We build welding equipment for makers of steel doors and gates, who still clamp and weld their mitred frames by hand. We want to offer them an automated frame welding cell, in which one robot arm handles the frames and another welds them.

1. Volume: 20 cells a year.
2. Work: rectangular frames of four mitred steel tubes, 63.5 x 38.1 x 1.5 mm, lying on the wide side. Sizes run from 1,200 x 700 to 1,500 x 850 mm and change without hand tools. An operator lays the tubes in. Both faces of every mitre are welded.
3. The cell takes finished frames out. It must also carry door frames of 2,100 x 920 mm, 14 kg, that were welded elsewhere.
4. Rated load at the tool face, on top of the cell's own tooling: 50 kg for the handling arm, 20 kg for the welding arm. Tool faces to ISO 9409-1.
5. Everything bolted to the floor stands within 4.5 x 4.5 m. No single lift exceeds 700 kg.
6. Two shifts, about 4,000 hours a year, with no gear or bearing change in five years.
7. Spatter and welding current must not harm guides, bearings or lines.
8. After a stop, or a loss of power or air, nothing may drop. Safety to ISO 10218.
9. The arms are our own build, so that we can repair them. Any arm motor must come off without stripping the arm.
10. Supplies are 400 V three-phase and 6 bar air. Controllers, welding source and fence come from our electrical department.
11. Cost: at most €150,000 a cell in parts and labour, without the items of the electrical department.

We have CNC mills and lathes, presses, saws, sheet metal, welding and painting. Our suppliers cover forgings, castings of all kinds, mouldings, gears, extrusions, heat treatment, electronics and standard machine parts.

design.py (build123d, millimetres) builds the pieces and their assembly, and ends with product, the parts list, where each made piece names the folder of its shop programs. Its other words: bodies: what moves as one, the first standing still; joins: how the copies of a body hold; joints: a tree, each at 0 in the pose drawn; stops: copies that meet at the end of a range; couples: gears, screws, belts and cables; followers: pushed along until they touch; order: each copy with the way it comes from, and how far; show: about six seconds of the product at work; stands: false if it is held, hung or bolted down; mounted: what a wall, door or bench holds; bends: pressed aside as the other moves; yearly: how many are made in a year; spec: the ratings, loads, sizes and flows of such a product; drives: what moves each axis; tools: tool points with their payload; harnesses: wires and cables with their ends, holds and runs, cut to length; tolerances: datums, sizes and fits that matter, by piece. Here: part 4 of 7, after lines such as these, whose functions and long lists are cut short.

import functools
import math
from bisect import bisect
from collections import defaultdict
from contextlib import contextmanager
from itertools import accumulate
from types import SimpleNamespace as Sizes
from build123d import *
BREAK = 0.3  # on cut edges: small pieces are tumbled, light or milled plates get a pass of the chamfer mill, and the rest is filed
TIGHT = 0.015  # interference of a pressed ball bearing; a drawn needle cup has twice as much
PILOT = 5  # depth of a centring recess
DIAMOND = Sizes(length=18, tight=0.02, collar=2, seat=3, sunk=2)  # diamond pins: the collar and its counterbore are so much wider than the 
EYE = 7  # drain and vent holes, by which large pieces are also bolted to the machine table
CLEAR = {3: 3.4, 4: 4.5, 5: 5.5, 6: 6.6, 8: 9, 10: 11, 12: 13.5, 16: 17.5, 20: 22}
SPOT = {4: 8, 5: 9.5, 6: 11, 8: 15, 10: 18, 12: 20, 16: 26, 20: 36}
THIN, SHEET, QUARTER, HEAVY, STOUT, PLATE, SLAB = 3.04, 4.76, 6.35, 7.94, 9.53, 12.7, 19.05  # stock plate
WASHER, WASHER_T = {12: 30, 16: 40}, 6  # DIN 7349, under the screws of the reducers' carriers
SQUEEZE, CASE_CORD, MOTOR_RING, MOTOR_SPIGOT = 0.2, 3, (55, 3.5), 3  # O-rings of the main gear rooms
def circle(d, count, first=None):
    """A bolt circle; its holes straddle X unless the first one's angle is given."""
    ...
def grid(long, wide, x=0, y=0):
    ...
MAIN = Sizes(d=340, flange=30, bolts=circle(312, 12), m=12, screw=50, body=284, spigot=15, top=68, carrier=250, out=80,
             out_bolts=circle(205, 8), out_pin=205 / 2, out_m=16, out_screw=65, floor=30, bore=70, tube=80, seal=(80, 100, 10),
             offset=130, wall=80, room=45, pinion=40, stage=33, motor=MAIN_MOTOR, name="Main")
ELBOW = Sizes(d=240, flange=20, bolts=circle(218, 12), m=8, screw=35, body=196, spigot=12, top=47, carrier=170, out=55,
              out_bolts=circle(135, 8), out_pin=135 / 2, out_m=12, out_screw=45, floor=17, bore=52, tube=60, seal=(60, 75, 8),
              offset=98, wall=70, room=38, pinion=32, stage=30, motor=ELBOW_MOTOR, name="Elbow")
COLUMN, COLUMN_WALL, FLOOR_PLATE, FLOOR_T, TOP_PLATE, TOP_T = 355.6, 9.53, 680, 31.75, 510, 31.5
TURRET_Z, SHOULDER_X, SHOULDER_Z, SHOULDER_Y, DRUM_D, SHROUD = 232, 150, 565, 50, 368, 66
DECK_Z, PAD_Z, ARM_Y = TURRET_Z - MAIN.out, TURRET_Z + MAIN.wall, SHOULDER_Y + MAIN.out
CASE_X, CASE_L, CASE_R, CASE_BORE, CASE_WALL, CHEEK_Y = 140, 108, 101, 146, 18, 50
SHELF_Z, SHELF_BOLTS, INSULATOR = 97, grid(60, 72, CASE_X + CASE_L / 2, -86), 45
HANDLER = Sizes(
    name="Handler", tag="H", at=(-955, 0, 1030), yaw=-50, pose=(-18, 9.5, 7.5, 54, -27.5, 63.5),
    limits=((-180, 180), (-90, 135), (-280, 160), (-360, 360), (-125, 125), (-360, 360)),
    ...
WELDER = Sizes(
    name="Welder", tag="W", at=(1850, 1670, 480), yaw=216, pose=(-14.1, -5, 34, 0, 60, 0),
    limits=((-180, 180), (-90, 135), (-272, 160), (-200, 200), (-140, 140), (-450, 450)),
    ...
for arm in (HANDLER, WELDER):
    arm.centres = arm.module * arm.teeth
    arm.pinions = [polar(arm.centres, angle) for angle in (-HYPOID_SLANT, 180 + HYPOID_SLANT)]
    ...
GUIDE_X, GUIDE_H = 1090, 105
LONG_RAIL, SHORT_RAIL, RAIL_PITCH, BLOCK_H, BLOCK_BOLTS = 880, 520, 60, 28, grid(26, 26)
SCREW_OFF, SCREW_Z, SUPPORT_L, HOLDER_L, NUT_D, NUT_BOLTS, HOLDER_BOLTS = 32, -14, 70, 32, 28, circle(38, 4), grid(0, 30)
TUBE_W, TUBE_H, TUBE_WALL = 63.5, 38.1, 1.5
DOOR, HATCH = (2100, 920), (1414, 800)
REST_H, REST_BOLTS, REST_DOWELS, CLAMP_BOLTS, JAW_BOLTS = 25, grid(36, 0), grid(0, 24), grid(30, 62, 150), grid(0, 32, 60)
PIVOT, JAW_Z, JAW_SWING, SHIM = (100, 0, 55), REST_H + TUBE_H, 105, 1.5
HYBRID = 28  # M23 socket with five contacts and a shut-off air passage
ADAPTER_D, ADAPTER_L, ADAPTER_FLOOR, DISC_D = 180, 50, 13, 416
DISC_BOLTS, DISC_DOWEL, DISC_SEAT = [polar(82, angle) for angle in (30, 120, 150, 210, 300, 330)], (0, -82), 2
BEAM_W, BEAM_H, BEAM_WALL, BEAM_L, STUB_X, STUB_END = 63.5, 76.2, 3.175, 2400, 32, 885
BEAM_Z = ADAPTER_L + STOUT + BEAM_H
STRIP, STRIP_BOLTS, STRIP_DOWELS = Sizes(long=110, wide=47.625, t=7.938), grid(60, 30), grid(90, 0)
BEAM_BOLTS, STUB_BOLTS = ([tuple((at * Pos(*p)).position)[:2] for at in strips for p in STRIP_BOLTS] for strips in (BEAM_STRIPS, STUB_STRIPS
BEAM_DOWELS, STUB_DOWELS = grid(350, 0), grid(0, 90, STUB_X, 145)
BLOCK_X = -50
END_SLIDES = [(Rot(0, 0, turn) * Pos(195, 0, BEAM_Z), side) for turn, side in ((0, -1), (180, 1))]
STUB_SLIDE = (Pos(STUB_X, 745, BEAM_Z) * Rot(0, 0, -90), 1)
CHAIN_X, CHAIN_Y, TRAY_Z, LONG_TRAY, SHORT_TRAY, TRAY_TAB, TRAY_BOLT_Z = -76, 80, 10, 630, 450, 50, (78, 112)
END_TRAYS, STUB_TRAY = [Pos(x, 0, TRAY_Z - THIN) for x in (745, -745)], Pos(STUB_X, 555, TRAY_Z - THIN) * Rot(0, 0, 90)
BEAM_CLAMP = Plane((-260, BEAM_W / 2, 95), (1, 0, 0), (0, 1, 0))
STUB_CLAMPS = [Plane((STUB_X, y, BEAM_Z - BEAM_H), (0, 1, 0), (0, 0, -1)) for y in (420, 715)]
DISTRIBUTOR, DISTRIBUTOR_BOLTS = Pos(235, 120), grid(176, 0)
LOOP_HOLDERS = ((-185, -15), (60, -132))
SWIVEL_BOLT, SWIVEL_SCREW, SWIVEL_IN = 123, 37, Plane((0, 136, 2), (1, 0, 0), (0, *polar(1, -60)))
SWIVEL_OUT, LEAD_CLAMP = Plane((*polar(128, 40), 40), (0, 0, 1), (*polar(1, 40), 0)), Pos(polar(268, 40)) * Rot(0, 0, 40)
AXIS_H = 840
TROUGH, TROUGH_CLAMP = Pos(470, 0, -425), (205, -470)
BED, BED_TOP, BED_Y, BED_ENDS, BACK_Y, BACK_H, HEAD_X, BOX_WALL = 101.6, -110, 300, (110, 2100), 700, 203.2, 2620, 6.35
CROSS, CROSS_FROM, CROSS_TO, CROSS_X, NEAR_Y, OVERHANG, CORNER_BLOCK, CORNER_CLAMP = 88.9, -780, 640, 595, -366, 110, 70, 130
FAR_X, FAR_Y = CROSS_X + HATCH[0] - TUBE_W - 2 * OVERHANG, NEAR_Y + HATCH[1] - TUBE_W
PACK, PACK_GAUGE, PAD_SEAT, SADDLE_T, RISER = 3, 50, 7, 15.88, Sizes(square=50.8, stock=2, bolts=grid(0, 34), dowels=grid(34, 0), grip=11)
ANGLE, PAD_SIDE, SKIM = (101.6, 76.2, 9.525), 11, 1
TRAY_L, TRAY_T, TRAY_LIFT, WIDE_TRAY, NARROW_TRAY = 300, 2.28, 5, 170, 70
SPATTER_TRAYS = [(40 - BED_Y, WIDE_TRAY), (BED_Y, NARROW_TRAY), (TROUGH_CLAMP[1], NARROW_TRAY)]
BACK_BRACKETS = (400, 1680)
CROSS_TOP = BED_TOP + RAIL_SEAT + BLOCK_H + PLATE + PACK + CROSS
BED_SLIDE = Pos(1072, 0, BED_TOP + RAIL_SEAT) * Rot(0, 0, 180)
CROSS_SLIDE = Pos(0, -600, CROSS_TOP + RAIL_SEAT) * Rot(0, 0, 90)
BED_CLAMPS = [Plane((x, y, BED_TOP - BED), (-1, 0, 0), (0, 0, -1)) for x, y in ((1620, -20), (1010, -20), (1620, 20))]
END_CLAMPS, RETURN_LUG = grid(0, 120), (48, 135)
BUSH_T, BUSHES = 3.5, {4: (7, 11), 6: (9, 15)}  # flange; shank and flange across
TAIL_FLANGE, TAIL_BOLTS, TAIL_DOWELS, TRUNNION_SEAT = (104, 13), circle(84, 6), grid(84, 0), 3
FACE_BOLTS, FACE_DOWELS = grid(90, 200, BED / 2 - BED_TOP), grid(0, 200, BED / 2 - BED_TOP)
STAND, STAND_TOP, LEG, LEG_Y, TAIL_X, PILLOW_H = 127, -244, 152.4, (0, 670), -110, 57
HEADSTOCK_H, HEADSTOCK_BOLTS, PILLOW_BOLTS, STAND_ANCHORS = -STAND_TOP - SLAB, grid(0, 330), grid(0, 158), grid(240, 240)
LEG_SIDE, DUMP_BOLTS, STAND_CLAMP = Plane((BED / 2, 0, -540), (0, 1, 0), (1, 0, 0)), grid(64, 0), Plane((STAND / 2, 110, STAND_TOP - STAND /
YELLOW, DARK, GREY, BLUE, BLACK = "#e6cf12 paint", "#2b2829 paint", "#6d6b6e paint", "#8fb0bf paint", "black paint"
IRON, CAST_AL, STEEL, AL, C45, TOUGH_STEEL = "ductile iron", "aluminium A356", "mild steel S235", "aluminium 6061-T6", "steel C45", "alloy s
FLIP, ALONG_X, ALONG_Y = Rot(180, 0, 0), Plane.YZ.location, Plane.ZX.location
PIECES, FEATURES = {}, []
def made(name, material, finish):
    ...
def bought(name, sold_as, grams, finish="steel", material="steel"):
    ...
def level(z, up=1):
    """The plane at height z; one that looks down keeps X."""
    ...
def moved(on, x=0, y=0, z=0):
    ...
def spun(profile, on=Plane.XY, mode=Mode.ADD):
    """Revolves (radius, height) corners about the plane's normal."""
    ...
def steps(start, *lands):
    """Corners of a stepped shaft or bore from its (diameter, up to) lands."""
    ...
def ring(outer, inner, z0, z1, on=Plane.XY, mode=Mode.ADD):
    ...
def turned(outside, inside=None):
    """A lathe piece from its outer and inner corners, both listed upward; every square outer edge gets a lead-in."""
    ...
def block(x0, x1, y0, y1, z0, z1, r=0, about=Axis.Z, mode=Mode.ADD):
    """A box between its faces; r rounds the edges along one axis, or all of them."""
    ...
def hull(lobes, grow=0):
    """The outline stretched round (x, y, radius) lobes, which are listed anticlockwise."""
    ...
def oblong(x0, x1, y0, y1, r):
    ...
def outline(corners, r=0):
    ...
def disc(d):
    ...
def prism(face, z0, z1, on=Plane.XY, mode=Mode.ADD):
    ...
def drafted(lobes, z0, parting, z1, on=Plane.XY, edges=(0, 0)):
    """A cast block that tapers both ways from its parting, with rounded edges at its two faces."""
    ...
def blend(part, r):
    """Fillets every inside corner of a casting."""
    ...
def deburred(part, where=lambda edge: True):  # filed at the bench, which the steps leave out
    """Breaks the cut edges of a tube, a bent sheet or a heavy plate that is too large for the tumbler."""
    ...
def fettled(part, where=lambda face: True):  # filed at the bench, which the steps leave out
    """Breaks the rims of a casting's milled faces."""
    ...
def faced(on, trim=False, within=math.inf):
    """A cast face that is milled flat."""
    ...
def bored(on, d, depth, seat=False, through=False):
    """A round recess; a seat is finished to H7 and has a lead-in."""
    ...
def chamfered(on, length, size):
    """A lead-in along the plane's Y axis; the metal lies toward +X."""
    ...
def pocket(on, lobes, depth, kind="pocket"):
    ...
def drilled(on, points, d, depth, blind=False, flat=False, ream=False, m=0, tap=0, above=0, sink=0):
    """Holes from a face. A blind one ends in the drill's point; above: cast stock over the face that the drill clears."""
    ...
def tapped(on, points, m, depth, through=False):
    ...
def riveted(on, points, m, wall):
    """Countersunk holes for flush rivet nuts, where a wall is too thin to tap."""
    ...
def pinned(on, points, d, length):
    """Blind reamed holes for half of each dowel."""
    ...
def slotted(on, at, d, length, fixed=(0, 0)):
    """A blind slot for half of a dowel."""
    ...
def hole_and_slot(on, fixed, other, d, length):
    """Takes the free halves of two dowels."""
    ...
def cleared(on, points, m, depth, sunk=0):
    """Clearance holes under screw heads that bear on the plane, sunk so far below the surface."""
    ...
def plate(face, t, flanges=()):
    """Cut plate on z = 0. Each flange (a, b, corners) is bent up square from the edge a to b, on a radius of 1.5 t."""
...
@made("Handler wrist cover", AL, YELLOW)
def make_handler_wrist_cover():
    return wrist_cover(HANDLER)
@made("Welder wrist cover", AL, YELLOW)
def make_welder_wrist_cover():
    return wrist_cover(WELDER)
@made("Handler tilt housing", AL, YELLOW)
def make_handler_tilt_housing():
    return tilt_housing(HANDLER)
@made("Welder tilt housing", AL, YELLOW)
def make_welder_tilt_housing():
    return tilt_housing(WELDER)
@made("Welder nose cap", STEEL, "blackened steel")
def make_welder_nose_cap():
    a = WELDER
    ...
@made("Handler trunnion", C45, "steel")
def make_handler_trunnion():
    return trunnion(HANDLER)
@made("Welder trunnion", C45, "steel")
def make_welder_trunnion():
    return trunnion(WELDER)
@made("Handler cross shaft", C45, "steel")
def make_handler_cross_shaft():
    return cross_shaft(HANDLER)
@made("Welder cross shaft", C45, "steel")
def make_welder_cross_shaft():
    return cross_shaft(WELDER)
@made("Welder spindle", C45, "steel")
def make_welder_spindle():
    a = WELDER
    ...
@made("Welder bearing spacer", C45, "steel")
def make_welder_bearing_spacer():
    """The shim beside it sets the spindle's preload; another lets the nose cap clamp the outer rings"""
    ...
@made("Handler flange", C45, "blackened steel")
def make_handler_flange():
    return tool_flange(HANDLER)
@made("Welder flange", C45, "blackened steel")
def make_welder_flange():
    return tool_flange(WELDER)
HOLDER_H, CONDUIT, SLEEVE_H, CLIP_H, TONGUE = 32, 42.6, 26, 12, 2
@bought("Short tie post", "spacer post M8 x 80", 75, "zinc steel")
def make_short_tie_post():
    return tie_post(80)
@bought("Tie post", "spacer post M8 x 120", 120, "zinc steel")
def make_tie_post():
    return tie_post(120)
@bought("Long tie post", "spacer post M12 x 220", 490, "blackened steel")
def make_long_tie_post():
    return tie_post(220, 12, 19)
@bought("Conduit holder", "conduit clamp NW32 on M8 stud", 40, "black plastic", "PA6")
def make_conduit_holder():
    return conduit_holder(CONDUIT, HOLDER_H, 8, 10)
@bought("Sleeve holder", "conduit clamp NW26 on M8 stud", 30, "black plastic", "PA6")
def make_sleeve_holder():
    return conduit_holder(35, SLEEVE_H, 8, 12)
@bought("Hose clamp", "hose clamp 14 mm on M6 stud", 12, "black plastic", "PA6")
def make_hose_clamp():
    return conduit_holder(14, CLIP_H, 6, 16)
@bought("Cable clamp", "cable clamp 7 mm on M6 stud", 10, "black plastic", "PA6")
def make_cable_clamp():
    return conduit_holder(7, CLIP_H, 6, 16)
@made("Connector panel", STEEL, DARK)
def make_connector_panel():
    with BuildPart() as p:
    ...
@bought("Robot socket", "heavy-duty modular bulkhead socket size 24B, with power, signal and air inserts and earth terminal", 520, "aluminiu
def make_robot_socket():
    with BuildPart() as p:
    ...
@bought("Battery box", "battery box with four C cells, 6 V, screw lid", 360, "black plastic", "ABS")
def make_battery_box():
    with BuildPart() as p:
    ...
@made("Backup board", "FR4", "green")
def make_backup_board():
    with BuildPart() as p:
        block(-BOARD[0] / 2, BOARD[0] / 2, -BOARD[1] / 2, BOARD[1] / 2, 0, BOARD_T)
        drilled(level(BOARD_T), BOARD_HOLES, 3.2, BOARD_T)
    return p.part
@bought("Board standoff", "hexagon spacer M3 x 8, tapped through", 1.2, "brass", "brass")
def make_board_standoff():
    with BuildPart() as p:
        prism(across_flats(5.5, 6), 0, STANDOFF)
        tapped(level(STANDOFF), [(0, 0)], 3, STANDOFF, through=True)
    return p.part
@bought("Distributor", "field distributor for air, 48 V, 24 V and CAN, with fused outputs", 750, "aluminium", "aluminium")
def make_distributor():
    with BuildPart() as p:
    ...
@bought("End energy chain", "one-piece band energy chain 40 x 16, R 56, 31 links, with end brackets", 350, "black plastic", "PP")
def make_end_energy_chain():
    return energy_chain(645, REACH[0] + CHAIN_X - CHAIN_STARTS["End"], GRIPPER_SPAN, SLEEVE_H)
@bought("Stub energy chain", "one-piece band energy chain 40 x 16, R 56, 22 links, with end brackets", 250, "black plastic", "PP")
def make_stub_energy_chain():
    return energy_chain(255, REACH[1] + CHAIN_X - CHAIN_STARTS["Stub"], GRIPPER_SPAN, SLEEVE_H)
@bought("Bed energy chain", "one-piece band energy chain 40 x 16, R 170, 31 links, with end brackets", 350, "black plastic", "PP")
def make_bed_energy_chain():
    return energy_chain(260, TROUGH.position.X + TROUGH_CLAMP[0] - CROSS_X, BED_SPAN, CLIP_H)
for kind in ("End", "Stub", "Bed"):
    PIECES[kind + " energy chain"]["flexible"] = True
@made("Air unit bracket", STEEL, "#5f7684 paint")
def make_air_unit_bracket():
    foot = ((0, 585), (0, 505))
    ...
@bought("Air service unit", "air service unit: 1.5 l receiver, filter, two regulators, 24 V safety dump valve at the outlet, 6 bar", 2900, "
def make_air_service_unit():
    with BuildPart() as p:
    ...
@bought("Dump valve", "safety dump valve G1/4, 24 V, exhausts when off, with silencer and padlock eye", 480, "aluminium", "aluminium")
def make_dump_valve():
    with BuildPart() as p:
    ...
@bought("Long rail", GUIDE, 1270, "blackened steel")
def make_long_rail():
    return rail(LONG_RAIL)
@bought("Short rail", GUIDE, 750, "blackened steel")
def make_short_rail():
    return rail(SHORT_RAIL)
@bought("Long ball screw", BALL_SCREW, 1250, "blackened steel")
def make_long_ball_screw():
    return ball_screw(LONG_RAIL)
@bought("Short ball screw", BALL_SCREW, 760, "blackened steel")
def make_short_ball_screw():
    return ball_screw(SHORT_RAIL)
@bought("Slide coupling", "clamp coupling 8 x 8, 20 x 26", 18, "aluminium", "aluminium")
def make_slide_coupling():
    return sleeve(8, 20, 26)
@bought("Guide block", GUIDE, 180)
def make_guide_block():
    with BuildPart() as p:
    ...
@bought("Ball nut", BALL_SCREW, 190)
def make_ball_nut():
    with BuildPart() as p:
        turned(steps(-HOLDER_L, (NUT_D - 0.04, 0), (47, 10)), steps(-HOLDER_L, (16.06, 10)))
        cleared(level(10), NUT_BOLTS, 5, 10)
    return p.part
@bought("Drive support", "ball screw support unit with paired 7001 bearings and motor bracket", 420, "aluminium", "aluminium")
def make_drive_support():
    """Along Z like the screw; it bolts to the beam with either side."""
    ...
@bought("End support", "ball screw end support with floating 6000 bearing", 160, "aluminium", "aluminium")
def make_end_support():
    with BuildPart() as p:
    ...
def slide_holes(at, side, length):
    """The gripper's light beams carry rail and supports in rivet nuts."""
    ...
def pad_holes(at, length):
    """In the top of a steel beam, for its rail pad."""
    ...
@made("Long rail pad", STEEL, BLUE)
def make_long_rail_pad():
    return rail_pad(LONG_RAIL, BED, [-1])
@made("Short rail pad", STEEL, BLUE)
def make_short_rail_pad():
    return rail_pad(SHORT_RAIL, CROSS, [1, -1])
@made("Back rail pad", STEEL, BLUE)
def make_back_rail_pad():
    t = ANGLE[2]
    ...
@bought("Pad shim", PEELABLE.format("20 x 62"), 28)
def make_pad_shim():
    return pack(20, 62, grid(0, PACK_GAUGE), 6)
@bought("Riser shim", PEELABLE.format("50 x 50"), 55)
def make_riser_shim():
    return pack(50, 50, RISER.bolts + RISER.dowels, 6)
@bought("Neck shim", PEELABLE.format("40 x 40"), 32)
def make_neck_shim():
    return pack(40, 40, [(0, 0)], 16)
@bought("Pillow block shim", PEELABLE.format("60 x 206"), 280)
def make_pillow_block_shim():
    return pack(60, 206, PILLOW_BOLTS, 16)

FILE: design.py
@made("Nut holder", AL, "aluminium")
def make_nut_holder():
    """Along Z like the screw; Y is up."""
    top = BLOCK_H - SCREW_Z
    with BuildPart() as p:
        billet(Plane.XY, oblong(-24, 24, -24, top, 2), HOLDER_L)
        bored(Plane.XY, NUT_D, HOLDER_L, seat=True, through=True)
        tapped(Plane.XY, NUT_BOLTS, 5, 12)
        tapped(moved(Plane.ZX.offset(top), -HOLDER_L / 2), HOLDER_BOLTS, 6, 14)
    return p.part


@made("Rest", C45, "zinc steel")
def make_rest():
    """The tube lies on it, against the lip."""
    top = REST_H + 16
    with BuildPart() as p:
        billet(level(top), oblong(-30, 44, -20, 20, 2), top)
        pocket(level(top), oblong(-45, TUBE_W / 2, -35, 35, 10), top - REST_H)
        chamfered(moved(level(top), TUBE_W / 2), 40, 4)
        cleared(level(14), REST_BOLTS, 6, 14, sunk=REST_H - 14)
        hole_and_slot(level(0, -1), *REST_DOWELS, 6, 18)
    return p.part


POWER_CLAMP = "pneumatic toggle clamp cylinder, bore 40, 6 bar, 60 N m, self-locking, with spring-applied rod lock, 5/3 valve, angle sensor and bus node"
CLAMP_PORT = (215, 31, 38)


def clamp_body():
    with BuildPart() as p:
        block(80, 178, -20, 20, 0, 74, 18, Axis.Y)
        block(125, 175, -38, 38, 0, 8, 4)
        block(172, 250, -25, 25, 8, 68, 10, Axis.X)
        block(186, 240, -13, 13, 68, 84, 4)  # valve
        ring(HYBRID, 0, -CLAMP_PORT[1], CLAMP_PORT[1], moved(Plane.XZ, *CLAMP_PORT[::2]))
        ring(16.06, 0, -20, 20, Plane(Pos(PIVOT) * ALONG_Y), Mode.SUBTRACT)
        cleared(level(8), CLAMP_BOLTS, 6, 8)
    return p.part


def clamp_arm():
    with BuildPart() as p:
        for y in (-30, 20.2):
            prism(hull([(PIVOT[2], PIVOT[0], 15), (54, 58, 9)]), y, y + 9.8, Plane.ZX)
        block(48, 72, -30, 30, 45, JAW_Z)
        block(40, 73, -30, 30, JAW_Z - SHIM, 80, mode=Mode.SUBTRACT)
        ring(16, 0, -25, 25, Plane(Pos(PIVOT) * ALONG_Y))
        tapped(level(JAW_Z - SHIM), JAW_BOLTS, 6, JAW_Z - SHIM - 45, through=True)
    return p.part


@bought("Clamp body", POWER_CLAMP, 1600, BLACK, "aluminium")
def make_clamp_body():
    return clamp_body()


@bought("Clamp arm", POWER_CLAMP, 350, "#d8581c paint")
def make_clamp_arm():
    return clamp_arm()


@bought("Fixture clamp body", POWER_CLAMP, 1600, "aluminium", "aluminium")
def make_fixture_clamp_body():
    return clamp_body()


@bought("Fixture clamp arm", POWER_CLAMP, 350, "blackened steel")
def make_fixture_clamp_arm():
    return clamp_arm()


@bought("Jaw shim", "peelable shim for a clamp arm, 1.5 mm in layers of 0.05", 14, "stainless steel")
def make_jaw_shim():
    """Peeled until the toggle locks hard on the tube"""
    with BuildPart() as p:
        block(48, 71, -27, 27, -SHIM, 0)
        cleared(Plane.XY, JAW_BOLTS, 6, SHIM)
    return p.part


def jaw(reach):
    with BuildPart() as p:
        plate(hull(oblong(-reach, 71, -27, 27, 4)), STOUT)
        cleared(level(STOUT), JAW_BOLTS, 6, STOUT)
    return p.part


def station_holes(at):
    tapped(Plane(at * Pos(0, 0, PLATE)), REST_BOLTS + CLAMP_BOLTS, 6, PLATE, through=True)
    drilled(Plane(at * Pos(0, 0, PLATE)), REST_DOWELS, 6, PLATE, ream=True)


def frame_tube(length):
    """Mitred at both ends; +Y is the frame's outside."""
    with BuildPart() as p:
        box_tube("X", (0, 0, 0), TUBE_W, TUBE_H, TUBE_WALL, (TUBE_W - length) / 2, (length - TUBE_W) / 2, mitre=45)
    return p.part


@made("Jaw", STEEL, "zinc steel")
def make_jaw():
    return jaw(28)


@made("Long jaw", STEEL, "zinc steel")
def make_long_jaw():
    return jaw(130)


@bought("Door stile", "workpiece: mitred steel tube 2100", 4700, "zinc steel")
def make_door_stile():
    return frame_tube(DOOR[0])


@bought("Door rail", "workpiece: mitred steel tube 920", 1980, "zinc steel")
def make_door_rail():
    return frame_tube(DOOR[1])


@bought("Hatch stile", "workpiece: mitred steel tube 1414", 3110, "zinc steel")
def make_hatch_stile():
    return frame_tube(HATCH[0])


@bought("Hatch rail", "workpiece: mitred steel tube 800", 1700, "zinc steel")
def make_hatch_rail():
    return frame_tube(HATCH[1])


for work in ("Door stile", "Door rail", "Hatch stile", "Hatch rail"):
    PIECES[work]["prop"] = True

# ---------------------------------------------------------------- Gripper


@made("Gripper adapter", AL, "aluminium")
def make_gripper_adapter():  # fits ISO 9409-1-125-6-M10
    end = ADAPTER_L + DISC_SEAT
    with BuildPart() as p:
        turned(steps(-PILOT, (HANDLER.flange_bore[0] - 0.04, 0), (ADAPTER_D, end)), steps(-PILOT, (48, ADAPTER_FLOOR), (148, end)))
        cleared(level(ADAPTER_FLOOR), HANDLER.tool_bolts, 10, ADAPTER_FLOOR)
        drilled(level(ADAPTER_FLOOR), [HANDLER.tool_pin], 10, ADAPTER_FLOOR, ream=True)
        tapped(level(end), DISC_BOLTS, 8, 20)
        pinned(level(end), [DISC_DOWEL], 8, 18 + 2 * DISC_SEAT)
    return p.part


SWIVEL = "through-bore rotary union with slip ring: one air passage, five tracks of 10 A"


@bought("Swivel rotor", SWIVEL, 1400, "aluminium", "aluminium")
def make_swivel_rotor():
    with BuildPart() as p:
        turned(steps(0, (208, 2), (200, 30), (208, ADAPTER_L - 5)), steps(0, (ADAPTER_D + 0.04, ADAPTER_L - 5)))
        set_screw_hole(208, ADAPTER_D, SWIVEL_SCREW)
        ring(17, 0, -30, 0, SWIVEL_OUT)  # gland of its lead and hose
    return p.part


@bought("Swivel stator", SWIVEL, 900, BLACK, "aluminium")
def make_swivel_stator():
    """Its stay is screwed to the tilt housing"""
    z = SWIVEL_BOLT - HANDLER.nose
    with BuildPart() as p:
        ring(230, 200.06, 2.1, 29.9)
        ring(HYBRID - 1, 0, -22, 0, SWIVEL_IN)
        block(-14, 14, 108, 132, 10, 29, 3, Axis.Y)
        block(-10, 10, 107, 113, z + 8, 4)
        block(-10, 10, HANDLER.half, 113, z + 8, z + 13)
        block(-10, 10, HANDLER.half, HANDLER.half + 5, z - 8, z + 13)
        cleared(moved(Plane.ZX.offset(HANDLER.half + 5), z), [(0, 0)], 5, 5)
    return p.part


@made("Hub disc", AL, "aluminium")
def make_hub_disc():
    with BuildSketch() as windows:
        Circle(142)
        Circle(ADAPTER_D / 2 + 6, mode=Mode.SUBTRACT)
        Rectangle(DISC_D, 100, mode=Mode.SUBTRACT)
        with Locations((-20, 0)):
            Rectangle(DISC_D, DISC_D, align=Align.MIN, mode=Mode.SUBTRACT)
        fillet(windows.vertices(), 10)
    with BuildPart() as p:
        plate((disc(DISC_D) - windows.sketch).face(), STOUT)
        bored(level(0, -1), ADAPTER_D + 0.02, DISC_SEAT, seat=True)
        cleared(level(STOUT), DISC_BOLTS, 8, STOUT)
        drilled(level(STOUT), [DISC_DOWEL, *BEAM_DOWELS, *STUB_DOWELS], 8, STOUT, ream=True)
        tapped(level(STOUT), BEAM_BOLTS + STUB_BOLTS, 8, STOUT, through=True)
        tapped(level(STOUT), VALVE_PLATE_BOLTS, 6, STOUT, through=True)
    return p.part


VALVE_PLATE_BOLTS = [(95, 160), (140, 60)]


@made("Valve plate", AL, "aluminium")
def make_valve_plate():
    with BuildPart() as p:
        plate(outline([(70, 70), (100, 36), (345, 36), (345, 165), (250, 165), (215, 200), (70, 200)], 6), QUARTER)
        cleared(level(QUARTER), VALVE_PLATE_BOLTS, 6, QUARTER)
        tapped(Plane(DISTRIBUTOR).offset(QUARTER), DISTRIBUTOR_BOLTS, 6, QUARTER, through=True)
        tapped(Plane(LEAD_CLAMP).offset(QUARTER), [(0, 0)], 6, QUARTER, through=True)
    return p.part


def tray_side(at):
    """The beam's side that a chain tray hangs on; its coordinates are (height, along)."""
    return Plane(at * Pos(0, 0, THIN - TRAY_Z) * Plane.ZX.offset(BEAM_W / 2).location)


def tray_bolts(length):
    return [(z, side * (length - TRAY_TAB) / 2) for side in (-1, 1) for z in TRAY_BOLT_Z]


def chain_tray(length):
    end, root, inner, outer = length / 2, BEAM_W / 2 + 2.5 * THIN, CHAIN_Y - 24, CHAIN_Y + 24
    tabs, lip = [((x, root), (x + TRAY_TAB, root)) for x in (-end, end - TRAY_TAB)], ((end, outer), (-end, outer))
    with BuildPart() as p:
        plate(outline([*tabs[0], (TRAY_TAB - end, inner), (end - TRAY_TAB, inner), *tabs[1], *lip]), THIN,
              [(*lip, [(length, 12), (0, 12)]), *((*tab, [(TRAY_TAB, 108), (0, 108)]) for tab in tabs)])
        deburred(p.part)
        cleared(tray_side(Pos()).offset(THIN), tray_bolts(length), 6, THIN)
        riveted(level(THIN), grid(length - 30, 0, 0, CHAIN_Y), 6, THIN)
    return p.part


@made("Long chain tray", "aluminium 5052-H32", "aluminium")
def make_long_chain_tray():
    return chain_tray(LONG_TRAY)


@made("Short chain tray", "aluminium 5052-H32", "aluminium")
def make_short_chain_tray():
    return chain_tray(SHORT_TRAY)


def beam_bolts(points, pins):
    """The screws go through the wall that lies on the disc; their heads and the key pass the other."""
    under = level(BEAM_Z - BEAM_H, -1)
    drilled(level(BEAM_Z), points, SPOT[8], BEAM_WALL)
    cleared(under, [(x, -y) for x, y in points], 8, BEAM_WALL)
    drilled(under, [(x, -y) for x, y in pins], 8, BEAM_WALL, ream=True)


@made("Backing strip", STEEL, "zinc steel")
def make_backing_strip():
    with BuildPart() as p:
        flat_bar("X", (-STRIP.long / 2, 0, STRIP.t / 2), STRIP.wide, STRIP.t, STRIP.long)
        cleared(level(STRIP.t), STRIP_BOLTS + STRIP_DOWELS, 8, STRIP.t)
    return p.part

@made("Main beam", "aluminium 6063-T6", "aluminium")
def make_main_beam():
    with BuildPart() as p:
        box_tube("X", (0, 0, BEAM_Z - BEAM_H / 2), BEAM_W, BEAM_H, BEAM_WALL, -BEAM_L / 2, BEAM_L / 2)
        deburred(p.part)
        beam_bolts(BEAM_BOLTS, BEAM_DOWELS)
        for at, side in END_SLIDES:
            slide_holes(at, side, LONG_RAIL)
        for at in END_TRAYS:
            riveted(tray_side(at), tray_bolts(LONG_TRAY), 6, BEAM_WALL)
        riveted(BEAM_CLAMP, [(0, 0)], 6, BEAM_WALL)
    return p.part


@made("Stub beam", "aluminium 6063-T6", "aluminium")
def make_stub_beam():
    with BuildPart() as p:
        box_tube("Y", (STUB_X, 0, BEAM_Z - BEAM_H / 2), BEAM_H, BEAM_W, BEAM_WALL, BEAM_W / 2, STUB_END)
        deburred(p.part)
        beam_bolts(STUB_BOLTS, STUB_DOWELS)
        slide_holes(*STUB_SLIDE, SHORT_RAIL)
        riveted(tray_side(STUB_TRAY), tray_bolts(SHORT_TRAY), 6, BEAM_WALL)
        for on in STUB_CLAMPS:
            riveted(on, [(0, 0)], 6, BEAM_WALL)
    return p.part


@made("Carriage", AL, "aluminium")
def make_carriage():
    """The chain runs on +Y, the ball screw on -Y; turned over, it serves the other hand."""
    with BuildPart() as p:
        plate(outline([(-88, -92), (-12, -92), (-12, -42), (47, -42), (47, -145), (73, -145), (73, -42), (180, -42), (180, 42), (-12, 42), (-12, 92), (-88, 92), (-88, -2), (-198, -2), (-198, -28), (-88, -28)], 8), PLATE)
        station_holes(Pos())
        tapped(level(PLATE), [(CHAIN_X, CHAIN_Y), *LOOP_HOLDERS], 8, PLATE, through=True)
        cleared(moved(level(PLATE), BLOCK_X), BLOCK_BOLTS, 4, PLATE)
        cleared(moved(level(PLATE), BLOCK_X, -BEAM_W / 2 - SCREW_OFF), HOLDER_BOLTS, 6, PLATE)
    return p.part


# ---------------------------------------------------------------- Fixture


def length_of_box(*sizes):
    with BuildPart() as p:
        box_tube(*sizes)
        deburred(p.part)
    return p.part


def pad(long, wide, bolts, m, threaded):
    with BuildPart() as p:
        plate(hull(oblong(-long / 2, long / 2, -wide / 2, wide / 2, 12)), SLAB)
        deburred(p.part)
        if threaded:
            tapped(level(SLAB), bolts, m, SLAB, through=True)
        else:
            cleared(level(SLAB), bolts, m, SLAB)
    return p.part


BED_Z = BED_TOP - BED / 2


@made("Stand foot", STEEL, GREY)
def make_stand_foot():
    return pad(320, 320, STAND_ANCHORS, 16, False)


@made("Stand leg", STEEL, GREY)
def make_stand_leg():
    with BuildPart() as p:
        box_tube("Z", (0, 0, 0), BED, LEG, BOX_WALL, SLAB - AXIS_H, STAND_TOP - STAND)
        tapped(LEG_SIDE, DUMP_BOLTS, 6, BOX_WALL, through=True)
    return p.part


@made("Stand beam", STEEL, GREY)
def make_stand_beam():
    with BuildPart() as p:
        box_tube("Y", (0, 0, STAND_TOP - STAND / 2), STAND, STAND, BOX_WALL, -200, LEG_Y[1] + 100)
        deburred(p.part)
        tapped(STAND_CLAMP, [(0, 0)], 6, BOX_WALL, through=True)
    return p.part


@made("Tail post", STEEL, GREY)
def make_tail_post():
    return length_of_box("Z", (0, 0, 0), CROSS, CROSS, BOX_WALL, STAND_TOP, -PILLOW_H - PACK - SLAB)


@made("Tail pad", STEEL, GREY)
def make_tail_pad():
    return pad(110, 210, PILLOW_BOLTS, 16, True)


@made("Head pad", STEEL, GREY)
def make_head_pad():
    return pad(90, 390, HEADSTOCK_BOLTS, 16, True)


@made("Back bracket", STEEL, BLUE)
def make_back_bracket():
    return length_of_box("Y", (0, 0, BED_Z), 76.2, 76.2, BOX_WALL, BED_Y + BED / 2, BACK_Y + 35)


@made("Tail neck", STEEL, BLUE)
def make_tail_neck():
    return length_of_box("X", (0, 0, BED_Z), LEG, 76.2, 6.35, SLAB, BED_ENDS[0] - BED / 2)


@made("Head neck", STEEL, BLUE)
def make_head_neck():
    return length_of_box("X", (0, 0, BED_Z), LEG, 76.2, 6.35, BED_ENDS[1] + BED / 2, HEAD_X - PACK - SLAB)


@made("Back beam", STEEL, BLUE)
def make_back_beam():
    return length_of_box("X", (0, BACK_Y, BED_Z + (76.2 + BACK_H) / 2), 50.8, BACK_H, 3.175, BACK_BRACKETS[0] - 100, BACK_BRACKETS[1] + 100)


@made("Bed beam", STEEL, BLUE)
def make_bed_beam():
    with BuildPart() as p:
        box_tube("X", (0, 0, BED_Z), BED, BED, BOX_WALL, BED_ENDS[0] + BED / 2, BED_ENDS[1] - BED / 2)
        pad_holes(BED_SLIDE, LONG_RAIL)
        for on in BED_CLAMPS:
            tapped(on, [(0, 0)], 6, BOX_WALL, through=True)
    return p.part


@made("Bed end", STEEL, BLUE)
def make_bed_end():
    with BuildPart() as p:
        box_tube("Y", (0, 0, BED_Z), BED, BED, BOX_WALL, -BED_Y - BED / 2 - 10, BED_Y + BED / 2 + 10)
        deburred(p.part)
        tapped(level(BED_TOP), END_CLAMPS, 6, BOX_WALL, through=True)
    return p.part


@made("Chain trough", STEEL, GREY)
def make_chain_trough():
    back = -BED_Y - BED / 2 - 2.5 * THIN
    wall, lip = ((240, back), (-240, back)), ((-240, -520), (240, -520))
    with BuildPart() as p:
        plate(outline([*wall, *lip]), THIN, [(*lip, [(480, 70), (0, 70)]), (*wall, [(480, 110), (420, 110), (420, 240), (90, 240), (90, 110), (0, 110)])])
        deburred(p.part)
        riveted(level(THIN), [TROUGH_CLAMP], 6, THIN)
    return p.part


@made("Neck flange", STEEL, BLUE)
def make_neck_flange():
    """Welded on the head neck. The four shims on it aim the reducer's axis at the tail shaft"""
    (x0, y0), (x1, y1) = FACE_BOLTS[0], FACE_BOLTS[-1]
    with BuildPart() as p:
        plate(hull(oblong(x0 - 22, x1 + 22, y0 - 22, y1 + 22, 22)), SLAB)
        cleared(level(SLAB), FACE_BOLTS, 16, SLAB)
        drilled(level(SLAB), FACE_DOWELS, 16, SLAB, ream=True)
    return p.part


@made("Face plate", STEEL, BLUE)
def make_face_plate():
    """X points down to the bed."""
    with BuildPart() as p:
        plate(hull([(0, 0, 125), *((*corner, 22) for corner in FACE_BOLTS[2:])]), SLAB)
        bored(level(0, -1), ELBOW.carrier, TRUNNION_SEAT, seat=True)
        cleared(level(SLAB), ELBOW.out_bolts, ELBOW.out_m, SLAB)
        slotted(level(TRUNNION_SEAT, -1), (0, -ELBOW.out_pin), 10, 18)
        drilled(level(SLAB), [(0, 0)], ELBOW.bore + 10, SLAB)
        tapped(level(SLAB), FACE_BOLTS, 16, SLAB, through=True)
        drilled(level(SLAB), FACE_DOWELS, 16, SLAB, ream=True)
        drilled(level(SLAB), grid(0, 100, -BED_Z), EYE, SLAB)
    return p.part


@made("Tail plate", STEEL, GREY)
def make_tail_plate():
    with BuildPart() as p:
        plate(hull([(0, 0, 125), (420, 0, 120)]), SLAB)
        deburred(p.part)
        tapped(level(SLAB), TAIL_BOLTS, 8, SLAB, through=True)
        drilled(level(SLAB), TAIL_DOWELS, 8, SLAB, ream=True)
    return p.part


@made("Tail shaft", "structural steel S355", "steel")
def make_tail_shaft():
    """Its wide holes let it be shifted by 1 each way, until it runs true on the reducer's axis; then it is dowelled"""
    d, t = TAIL_FLANGE
    with BuildPart() as p:
        turned(steps(0, (d, t), (62, -TAIL_X - 25), (49.98, -TAIL_X + 35)))
        drilled(level(t), TAIL_BOLTS, 10, t)
        drilled(level(t), TAIL_DOWELS, 8, t, ream=True)
    return p.part


PILLOW_BLOCK = "pillow block bearing UCP210, self-aligning, with clamp collar"


@bought("Pillow block", PILLOW_BLOCK, 2100, GREY)
def make_pillow_block():
    with BuildPart() as p:
        block(-30, 30, -103, 103, -PILLOW_H, 21 - PILLOW_H, 15)
        ring(112, 0, -20, 20, Plane.YZ)
        ring(63.06, 0, -30, 30, Plane.YZ, Mode.SUBTRACT)
        cleared(level(21 - PILLOW_H), PILLOW_BOLTS, 16, 21)
    return p.part


@bought("Pillow block ring", PILLOW_BLOCK, 400)
def make_pillow_block_ring():
    return sleeve(50, 63, 50)


def headstock_skin():
    """z = 0 is the reducer's seat; X points down to the foot."""
    with BuildPart() as p:
        spun([(0, -ELBOW.wall), (134, -ELBOW.wall), (135, -ELBOW.wall / 2), (134, 0), (0, 0)])
        drafted(oblong(20, 166, -68, 68, 14), -ELBOW.wall, -ELBOW.wall / 2, -ELBOW.wall / 2)  # motor pad
        drafted([(0, 0, 130), (HEADSTOCK_H - 25, -120, 20), (HEADSTOCK_H - 25, 120, 20)], 14 - ELBOW.wall, -ELBOW.wall / 2, -28)
        drafted(oblong(HEADSTOCK_H - 36, HEADSTOCK_H + 20, -190, 190, 10), 4 - ELBOW.wall, -ELBOW.wall / 2, -4)
        faced(Plane.YZ.offset(HEADSTOCK_H), trim=True)
        faced(Plane.XY)
        faced(level(-ELBOW.wall, -1))
        blend(p.part, 6)
    return p.part


@made("Headstock", IRON, YELLOW)
def make_headstock():
    with BuildPart() as p:
        add(headstock_skin())
        fettled(p.part)
        drive_seat(ELBOW, Plane.XY)
        drilled(level(-28), grid(0, 210, 160), EYE, 28)
        for y in (-210, 142):  # seats of the foot's screws
            pocket(level(-3), oblong(HEADSTOCK_H - 56, HEADSTOCK_H - 33, y, y + 68, 10), ELBOW.wall - 6)
        cleared(Plane((HEADSTOCK_H - 33, 0, -ELBOW.wall / 2), (0, 0, 1), (-1, 0, 0)), HEADSTOCK_BOLTS, 16, 33)
    return p.part


@made("Saddle", STEEL, BLUE)
def make_saddle():
    """Carries the travelling cross beam on four guide blocks."""
    end, sunk = BED_Y + 35, SADDLE_T - PLATE
    half = [(105, -end), (105, -166), (50, -146), (50, 230), (105, 250), (105, end)]
    with BuildPart() as p:
        plate(outline(half + [(-x, y) for x, y in half[::-1]], 10), SADDLE_T)
        for near, far in ((176, end + 15), (-end - 15, 25 - BED_Y)):
            pocket(level(0, -1), oblong(-120, 120, near, far, 10), sunk)
        for x, y in SADDLE_BLOCKS:
            cleared(moved(level(SADDLE_T), x, y), BLOCK_BOLTS, 4, PLATE)
        cleared(moved(level(SADDLE_T), SADDLE_BLOCKS[-1][0], BED / 2 + PAD_SIDE + SCREW_OFF - BED_Y), HOLDER_BOLTS, 6, PLATE)
        cleared(level(SADDLE_T), SADDLE_BOLTS, 6, PLATE)
        drilled(level(SADDLE_T), SADDLE_DOWELS, 6, PLATE, ream=True)
        drilled(level(SADDLE_T), grid(60, 360, 0, 45), EYE, SADDLE_T)
    return p.part


SADDLE_BLOCKS, SADDLE_BOLTS, SADDLE_DOWELS = grid(150, 2 * BED_Y), grid(PACK_GAUGE, 2 * BED_Y), grid(0, 2 * BED_Y + 40)


def cross_side(side, y):
    """A place on a cross beam's side; X runs along the beam."""
    return Plane((side * CROSS / 2, y, CROSS_TOP - CROSS / 2), (0, 1, 0), (side, 0, 0))


DISTRIBUTOR_Y, CROSS_CLAMPS, FEED_CLAMP = 70, (-220, -640), (-400, 24)
RISER_SEAT = Plane((0, FAR_Y - CORNER_BLOCK, CROSS_TOP))
TRAY_ROOT = Plane((0, 0, 18), (0, 1, 0), (-1, 0, 0))  # the cross beam's side, seen from a spatter tray


def tray_place(y):
    return Pos(-CROSS / 2, y, CROSS_TOP - CROSS + TRAY_LIFT)


def tray_screws(wide):
    return grid(wide - 34, 0)


def spatter_tray(wide):
    x, y, gap = -2.5 * TRAY_T, wide / 2 - 2.5 * TRAY_T, 40
    root, lips = ((x, -y), (x, y)), [((-gap, y), (-TRAY_L, y)), ((-TRAY_L, -y), (-gap, -y))]
    with BuildPart() as p:
        plate(outline([*root, (-TRAY_L, y), (-TRAY_L, -y)]), TRAY_T, [(*root, [(2 * y, 22), (0, 22)]), *((*lip, [(TRAY_L - gap, 12), (0, 12)]) for lip in lips)])
        deburred(p.part, lambda edge: abs(edge.center().X + gap) > BREAK)  # all but the lips' inner ends
        cleared(TRAY_ROOT.offset(TRAY_T), tray_screws(wide), 6, TRAY_T)
    return p.part


@made("Wide spatter tray", "galvanised steel DX51D", "zinc steel")
def make_wide_spatter_tray():
    return spatter_tray(WIDE_TRAY)


@made("Narrow spatter tray", "galvanised steel DX51D", "zinc steel")
def make_narrow_spatter_tray():
    return spatter_tray(NARROW_TRAY)


@made("Cross beam", STEEL, BLUE)
def make_cross_beam():
    under = level(CROSS_TOP - CROSS, -1)
    with BuildPart() as p:
        box_tube("Y", (0, 0, CROSS_TOP - CROSS / 2), CROSS, CROSS, BOX_WALL, CROSS_FROM, CROSS_TO)
        deburred(p.part)
        pad_holes(CROSS_SLIDE, SHORT_RAIL)
        tapped(RISER_SEAT, RISER.bolts, 6, BOX_WALL, through=True)
        drilled(RISER_SEAT, RISER.dowels, 6, BOX_WALL, ream=True)
        tapped(under, [(0, -TROUGH_CLAMP[1]), *SADDLE_BOLTS], 6, BOX_WALL, through=True)
        drilled(under, SADDLE_DOWELS, 6, BOX_WALL, ream=True)
        for y, wide in SPATTER_TRAYS:
            tapped(Plane(tray_place(y) * TRAY_ROOT.location), tray_screws(wide), 6, BOX_WALL, through=True)
        for side in (1, -1):
            tapped(cross_side(side, DISTRIBUTOR_Y), DISTRIBUTOR_BOLTS, 6, BOX_WALL, through=True)
            tapped(cross_side(side, 0), [(y, 0) for y in CROSS_CLAMPS] + [(FEED_CLAMP[0], side * FEED_CLAMP[1])], 6, BOX_WALL, through=True)
    return p.part


@made("Cross beam stool", STEEL, BLUE)
def make_cross_beam_stool():
    return length_of_box("Z", (0, 0, 0), 63.5, 63.5, BOX_WALL, BED_TOP, CROSS_TOP - CROSS)


@made("Corner riser", STEEL, BLUE)
def make_corner_riser():
    top = PAD_SEAT + BLOCK_H
    with BuildPart() as p:
        flat_bar("Z", (0, 0, -RISER.stock), RISER.square, RISER.square, top + 2 * RISER.stock)
        for on in (level(top + RISER.stock), level(-RISER.stock, -1)):
            pocket(on, oblong(-40, 40, -40, 40, 10), RISER.stock)
        tapped(level(top), BLOCK_BOLTS, 4, 8)
        cleared(level(RISER.grip), RISER.bolts, 6, RISER.grip, sunk=top - RISER.grip)
        drilled(level(top), RISER.dowels, 6, top, ream=True)
    return p.part


CORNER_STATIONS = [Pos(CORNER_CLAMP, 0) * Rot(0, 0, -90), Pos(0, CORNER_CLAMP) * Rot(0, 0, 180)]
CORNER_BOLTS = {4: [(OVERHANG + x, CORNER_BLOCK + y) for x, y in BLOCK_BOLTS], 6: [(OVERHANG + CROSS / 2 + PAD_SIDE + SCREW_OFF + y, CORNER_BLOCK + x) for x, y in HOLDER_BOLTS]}


@made("Corner plate", AL, "aluminium")
def make_corner_plate():
    """The origin lies under the mitre, which stays free; X and Y run along the tubes. Turned over, it serves the other hand.
    It is left bare, as it carries the welding current."""
    with BuildPart() as p:
        plate(outline([(-180, 175), (-180, 85), (50, 85), (85, 50), (85, -180), (175, -180), (175, 30), (226, 40), (226, 100), (151, 175)], 8), PLATE)
        for at in CORNER_STATIONS:
            station_holes(at)
        tapped(level(PLATE), [RETURN_LUG], 8, PLATE, through=True)
        for m, points in CORNER_BOLTS.items():
            drilled(level(PLATE), points, BUSHES[m][0], PLATE, ream=True)
    return p.part


def insulating_bush(m):
    """Its bore has a clearance hole's play, so that a nut holder is screwed tight where its ball screw puts it"""
    shank, flange = BUSHES[m]
    with BuildPart() as p:
        turned(steps(-6, (shank + 2 * TIGHT, 0), (flange, BUSH_T)), steps(-6, (CLEAR[m], BUSH_T)))
    return p.part


@bought("Insulating bush M4", "glass epoxy shoulder bush for M4", 0.7, "#b9b06a plastic", "FR4")
def make_insulating_bush_m4():
    return insulating_bush(4)


@bought("Insulating bush M6", "glass epoxy shoulder bush for M6", 1.3, "#b9b06a plastic", "FR4")
def make_insulating_bush_m6():
    return insulating_bush(6)


# ---------------------------------------------------------------- Welding equipment

MOUNT_L, MOUNT_BOLTS, MOUNT_SOCKET = 50, circle(30, 2, 90), moved(Plane.XZ.offset(44), 0, 12)
FEEDER_SOCKET = moved(Plane.YZ.offset(198), -5, 48)  # passes the collision mount's contacts on to the welding supply
TORCH = Pos(-92, 0, 120) * Rot(0, 0, 20)  # the torch's collar, seen from the flange
TORCH_BODY, TORCH_NECK, TORCH_BEND, TORCH_TIP = 90, 180, 35, 100
TORCH_ELBOW = Plane((0, 0, -TORCH_BODY - 15), z_dir=(-0.3, -1, -0.35))
TORCH_INLET = TORCH_ELBOW.offset(115)


@bought("Collision mount", "torch collision mount for ISO 9409-1-50-4-M6, with two normally closed contacts, 24 V, on an M8 socket", 650, BLACK, "aluminium")
def make_collision_mount():
    with BuildPart() as p:
        turned([*steps(-PILOT, (WELDER.flange_bore[0] - 0.04, 0), (76, 22)), (22, MOUNT_L)])
        ring(10, 0, -8, 0, MOUNT_SOCKET)
        cleared(level(9), WELDER.tool_bolts, 6, 9, sunk=MOUNT_L)
        drilled(level(0, -1), [WELDER.tool_pin], 6, 11, flat=True)
        tapped(level(MOUNT_L), MOUNT_BOLTS, 6, 12)
    return p.part


@bought("Torch holder", "cranked torch holder with clamp collar, 40 mm", 330, "aluminium", "aluminium")
def make_torch_holder():
    x, _, z = TORCH.position
    with BuildPart() as p:
        ring(46, 0, MOUNT_L, MOUNT_L + 10)
        prism(hull([(MOUNT_L + 17, -4, 15), (z + 4, x + 32, 13)]), -9, 9, Plane.ZX)
        ring(56, 0, -16, 16, Plane(TORCH))
        ring(40, 0, -30, 30, Plane(TORCH), Mode.SUBTRACT)
        cleared(level(MOUNT_L + 10), MOUNT_BOLTS, 6, 10)
    return p.part


MIG_TORCH = "robot MIG torch 350 A, 35 degree neck, with tip, gas nozzle and angled lead connector"


@bought("Torch connector", MIG_TORCH, 250, BLACK, "brass")
def make_torch_connector():
    with BuildPart() as p:
        ring(32, 0, -TORCH_BODY - 15, -TORCH_BODY)
        ring(30, 0, -115, 0, TORCH_INLET)
        with Locations(TORCH_ELBOW.origin):
            Sphere(17)
        block(-20, 20, -20, 20, -TORCH_BODY, 0, mode=Mode.SUBTRACT)
    return p.part


@bought("Torch", MIG_TORCH, 850, BLACK, "brass")
def make_torch():
    tip = Plane(Pos(0, 0, TORCH_NECK) * Rot(0, TORCH_BEND, 0))
    with BuildPart() as p:
        spun([(0, -TORCH_BODY), *steps(-TORCH_BODY, (40, 18), (48, 45)), (10, 80), (10, TORCH_NECK), (0, TORCH_NECK)])
        with Locations(tip.origin):
            Sphere(10.5)
        spun([(0, 0), *steps(0, (20, 40), (27, TORCH_TIP - 22)), (9, TORCH_TIP), (0, TORCH_TIP)], tip)
    return p.part


@bought("Lead guide", "torch lead clamp with saddle foot", 90, "black plastic", "PA6")
def make_lead_guide():
    with BuildPart() as p:
        block(-30, 30, -14, 14, 42, 56, 4)
        block(-10, 10, -9, 9, 40, GUIDE_H - 15, 3)
        ring(38, 26, -12, 12, moved(Plane.YZ, 0, GUIDE_H))
        ring(96.1, 0, -30, 30, Plane.YZ, Mode.SUBTRACT)
        cleared(level(56), grid(40, 0), 6, 9)
    return p.part


@bought("Wire feeder", "four-roll robot wire feeder 42 V with encoder and gas valve", 6500, "#b8142a paint", "aluminium")
def make_wire_feeder():
    with BuildPart() as p:
        block(-30, 150, -122, 58, 0, 6, 8)
        block(-10, 130, -80, 16, 6, 24)
        block(-60, 190, -97, 33, 24, 225, 14, None)
        block(-30, 190, -92, 28, 200, 275, 10, None)  # hood
        block(-45, 175, 33, 37, 40, 180, 10, Axis.Y)  # door
        for x in range(-35, 170, 16):  # vents
            block(x, x + 8, 29, 33, 186, 210, 3, Axis.Y, Mode.SUBTRACT)
        for x in (-30, 160):  # its screws
            ring(11, 0, 37, 40, moved(Plane.ZX, 54, x))
        ring(15, 0, -10, 0, FEEDER_SOCKET)
        cleared(level(6), FEEDER_BOLTS, 8, 6)
    return p.part


# ---------------------------------------------------------------- Putting it together

places, bodies = defaultdict(list), defaultdict(list, floor=[])
joints, couples, drives, joins, mounted, order, stops, followers, bends = ([] for _ in range(9))
benches = [order]


def point(at, *p):
    return [round(v, 3) for v in (at * Pos(*p) if p else at).position]


def way(at, *v):
    """A direction of a frame, its Z unless another is given."""
    return [round(c, 6) for c in (at * Pos(*(v or (0, 0, 1)))).position - at.position]


def place(name, at, link):
    places[name].append(at)
    bodies[link].append(f"{name}-{len(places[name])}")
    return bodies[link][-1]


def put(copies, come, travel=60):
    benches[-1].append({"put": copies, "from": come, "travel": travel} if benches[-1] else {"put": copies})


def fit(name, at, link, come=None, travel=60, **joined):
    """Places a copy and fits it, down its own Z unless it comes another way; press=, weld= and so on name what it is joined to."""
    copy = place(name, at, link)
    put([copy], come or way(at), travel)
    for how, others in joined.items():
        joins.extend([copy, other, how] for other in ([others] if isinstance(others, str) else others))
    return copy


@contextmanager
def aside(name, come, travel):
    """What is fitted within is built on the bench, then put in as one."""
    benches.append([])
    yield
    group = benches.pop()
    benches[-1].append({"group": name, "steps": group})
    put(["@" + name], come, travel)

def standard(name, sold_as, at, points, link, travel):
    PIECES[name] = {"bought": sold_as, "finish": "blackened steel"}
    copies = [place(name, at * Pos(*p), link) for p in points]
    put(copies, way(at), travel)
    return copies


def screws(at, z, points, m, length, link, travel=0):
    return standard(f"Screw M{m}x{length}", f"ISO4762 M{m}x{length}", at * Pos(0, 0, z), points, link, travel or length + 2)


def neck_screws(at, z, points, m, length, link, out=2):
    """Screws round a neck come in one by one, each from its own side."""
    for x, y in points:
        copies = screws(at, z, [(x, y)], m, length, link)
        benches[-1][-1] = {"put": copies, "path": [way(at, 0, 0, length + 2), way(at, out * x, out * y, 0)]}


def set_screw(at, reach, z, link, travel=12):
    standard("Set screw M5x8", "ISO4026 M5x8", at * Pos(reach + 8, 0, z) * ALONG_X, [(0, 0)], link, travel)


def plugs(at, ports, link):
    for on, _ in ports:
        fit("Grease plug", at * on.location, link, travel=10)


def dowels(at, points, d, link, into, length=18, travel=70):  # m6 in H7, both drawn at the nominal size
    joins.extend([pin, into, "press"] for pin in standard(f"Dowel {d}x{length}", f"ISO2338 {d}x{length}", at * Pos(0, 0, -length / 2), points, link, travel))


def diamond(at, p, d, link, into):
    """A diamond pin clocks a piece; it is pressed in with its relieved sides toward the pilot that centres the piece."""
    turn = math.degrees(math.atan2(p[1], p[0]))
    fit(f"Diamond pin {d}", at * Pos(*p, -DIAMOND.length / 2) * Rot(0, 0, turn), link, travel=70, press=into)


def rivet_nuts(make, link):
    """Sets the rivet nuts of the copy that was fitted last."""
    make()
    copies = places[make.title]
    for f in (f for f in make.features if f.kind == "nuts"):
        for p in f.points:
            fit(f"Rivet nut M{f.m}", copies[-1] * f.on.location * Pos(*p), link, travel=16, crimp=f"{make.title}-{len(copies)}")


def bearing(name, at, inner_link, outer_link, come, shaft=None, housing=None, travel=70):
    inner, outer = place(name + " inner", at, inner_link), place(name + " outer", at, outer_link)
    put([inner, outer], come, travel)
    joins.extend([a, b, "press"] for a, b in ((inner, shaft), (outer, housing)) if b)
    return inner, outer


def coming(name):
    """The next copy of a piece."""
    return f"{name}-{len(places[name]) + 1}"


def joint(name, on, moves, at, kind="hinge", **more):
    joints.append({"name": name, "type": kind, "on": on, "moves": moves, "at": point(at), "axis": way(at), **more})


def geared(name, on, at, drive, ratio, between, unit=True):
    """A shaft that is a body of its own and follows another joint."""
    joint(name, on, name, at)
    couples.append({"follows": name, "drive": drive, "ratio": ratio, "between": between, **({"unit": True} if unit else {})})


held = {}


def holder(name, kind, at, link, travel=20):
    """A clamp on a stud, which a harness names as its hold."""
    high = {"Conduit holder": HOLDER_H, "Sleeve holder": SLEEVE_H}.get(kind, CLIP_H)
    held[name] = {"by": fit(kind, at, link, travel=travel), "at": point(at, 0, 0, high), "along": way(at, 1, 0, 0)}


distributors = {}


def distributor(name, at, link):
    distributors[name] = Sizes(copy=fit("Distributor", at, link), at=at)
    screws(at, 6, DISTRIBUTOR_BOLTS, 6, 12, link, 52)


def motor(kind, at, link, shaft, turn=0):
    parts = [place(f"{kind} motor stator", at, link), place(f"{kind} motor rotor", at * Rot(0, 0, turn), shaft)]
    parts += [place(f"{kind} motor {part}", at, link) for part in ("brake", "encoder") if kind != "Slide"]
    put(parts, way(at * FLIP), 90)
    return parts


def reducer(name, k, seat, housing, link, output, turned_to):
    """Seal, reducer and grease plugs go into their housing; the carrier stands as its link does."""
    fit("Main tube seal" if k is MAIN else "Lip seal", seat * Pos(0, 0, -k.room - k.seal[2]), link, travel=140, press=housing)
    fit(f"{k.name} case seal", seat * Pos(0, 0, -CASE_GLAND / 2), link, travel=100)
    parts = [place(f"{k.name} reducer case", seat, link), place(f"{k.name} reducer carrier", turned_to, output), place(f"{k.name} centre gear", seat, name + " centre gear")]
    put(parts, way(seat), 160)
    screws(seat, k.flange, k.bolts, k.m, k.screw, link)
    screws(seat * FLIP, k.wall - GREASE_SINK, grease_holes(k), 10, 12, link, 60)
    dowels(turned_to * Pos(0, 0, k.out), [(0, k.out_pin)], 10, output, parts[1])
    geared(name + " centre gear", link, seat, name, -k.stage, [parts[2], parts[1]])
    return parts[2]


def output_screws(at, k, link, raised=0):
    """At 110 kN on an M16 and 60 on an M12, the washers press with 110 MPa, and friction holds 13500 and 4900 N m."""
    z = k.out + k.floor + raised
    put([place(f"Washer M{k.out_m}", at * Pos(*p, z), link) for p in k.out_bolts], way(at))
    screws(at, z + WASHER_T, k.out_bolts, k.out_m, k.out_screw + raised, link)


motors = {}


def drive(name, parts, at, k, rated, speed):
    motors[name] = Sizes(parts=parts, at=at, kind=k)
    drives.append({"joint": name, "by": parts[:2], "rated": rated, "peak": 2 * rated, "speed": speed, "brake": True})


def main_motor(name, k, seat, link, wheel, rated, speed, turn=0):
    at, shaft = seat * Pos(k.offset, 0, -k.wall) * Rot(0, 0, turn), name + " rotor"
    with aside(name + " motor", way(at * FLIP), 70):
        parts = motor(k.name, at, link, shaft)
        fit("Motor seal", at * Pos(0, 0, MOTOR_SPIGOT + MOTOR_GLAND / 2), link)
        pinion = fit(f"{k.name} input pinion", at, shaft)
        screws(at, k.motor.out + 10, [(0, 0)], 8, 20, shaft)
    screws(at * FLIP, k.motor.flange, k.motor.bolts, k.motor.m, k.motor.screw, link, k.motor.stator + 150)
    geared(shaft, link, at, name + " centre gear", 1 - 2 * k.offset / k.pinion, [pinion, wheel])
    drive(name, parts, at, k.motor, rated, speed)


def meshed(angle, driver, count, screw_at=90):
    """The turn of a gear that stands at an angle from an unturned one, with its set screw near screw_at."""
    turn, tooth = angle + 180 + (180 + angle * driver) / count, 360 / count
    return turn - round((turn - screw_at) / tooth) * tooth


TORCH_CLEAR = {"W2": -15, "W3": -30}  # an interlock of the controller, not a catch


def pose_arm(a):
    """The frame and the name of each link, as the arm stands. The controller keeps the ranges; the buffers of axes 2 and 3 are left out"""
    q = a.pose
    a.base = Pos(a.at) * Rot(0, 0, a.yaw)
    a.turret = a.base * Rot(0, 0, q[0])
    a.shoulder = a.turret * Pos(SHOULDER_X, 0, SHOULDER_Z) * Rot(0, q[1], 0)
    a.elbow = a.shoulder * Pos(0, 0, a.lower) * Rot(0, q[2], 0)
    a.forearm = a.elbow * Pos(0, 0, a.rise) * Rot(q[3], 0, 0)
    a.fork = a.forearm * Pos(a.fore, 0, 0)
    a.tilt = a.fork * Rot(0, q[4], 0)
    a.spindle = a.tilt * Rot(q[5], 0, 0) * Rot(0, 90, 0)
    a.tool = a.spindle * Pos(0, 0, a.nose)
    a.swivel = a.tool * Rot(0, 0, -q[5])
    a.case = a.elbow * Pos(CASE_X, 0, a.rise) * ALONG_X
    a.shelf = a.elbow * Pos(0, 0, a.rise + SHELF_Z + INSULATOR + STOUT)
    a.links = ["floor", *(f"{a.name.lower()} {link}" for link in ("turret", "lower arm", "elbow", "forearm", "wrist", "flange"))]
    a.axes = [f"{a.tag}{n}" for n in range(1, 7)]
    for n, at in enumerate((a.turret * Pos(0, 0, TURRET_Z - 30), a.shoulder * ALONG_Y * Pos(0, 0, ARM_Y - 40), a.elbow * ALONG_Y * Pos(0, 0, ARM_Y - 30),
                            a.case * Pos(0, 0, CASE_L + 12), a.tilt * ALONG_Y, a.tool * Pos(0, 0, -a.flange_t - 10))):
        joint(a.axes[n], a.links[n], a.links[n + 1], at, range=[end - q[n] for end in a.limits[n]], **({"after": TORCH_CLEAR} if a.axes[n] == "W6" else {}))


def build_pedestal(a):
    ground, top = a.base * Pos(0, 0, -a.at[2]), a.base * Pos(0, 0, -TOP_T)
    mounted.append(fit("Floor plate", ground, "floor"))
    post = fit(f"{a.name} column", ground, "floor", weld=mounted[-1])
    table = fit("Pedestal top", top, "floor", weld=post)
    for side in (top * Rot(0, 0, angle) for angle in range(0, 360, 90)):
        fit("Gusset", side * Pos(COLUMN / 2, -PLATE / 2) * Rot(-90, 0, 0), "floor", way(side, 1, 0, 0), weld=[post, table])
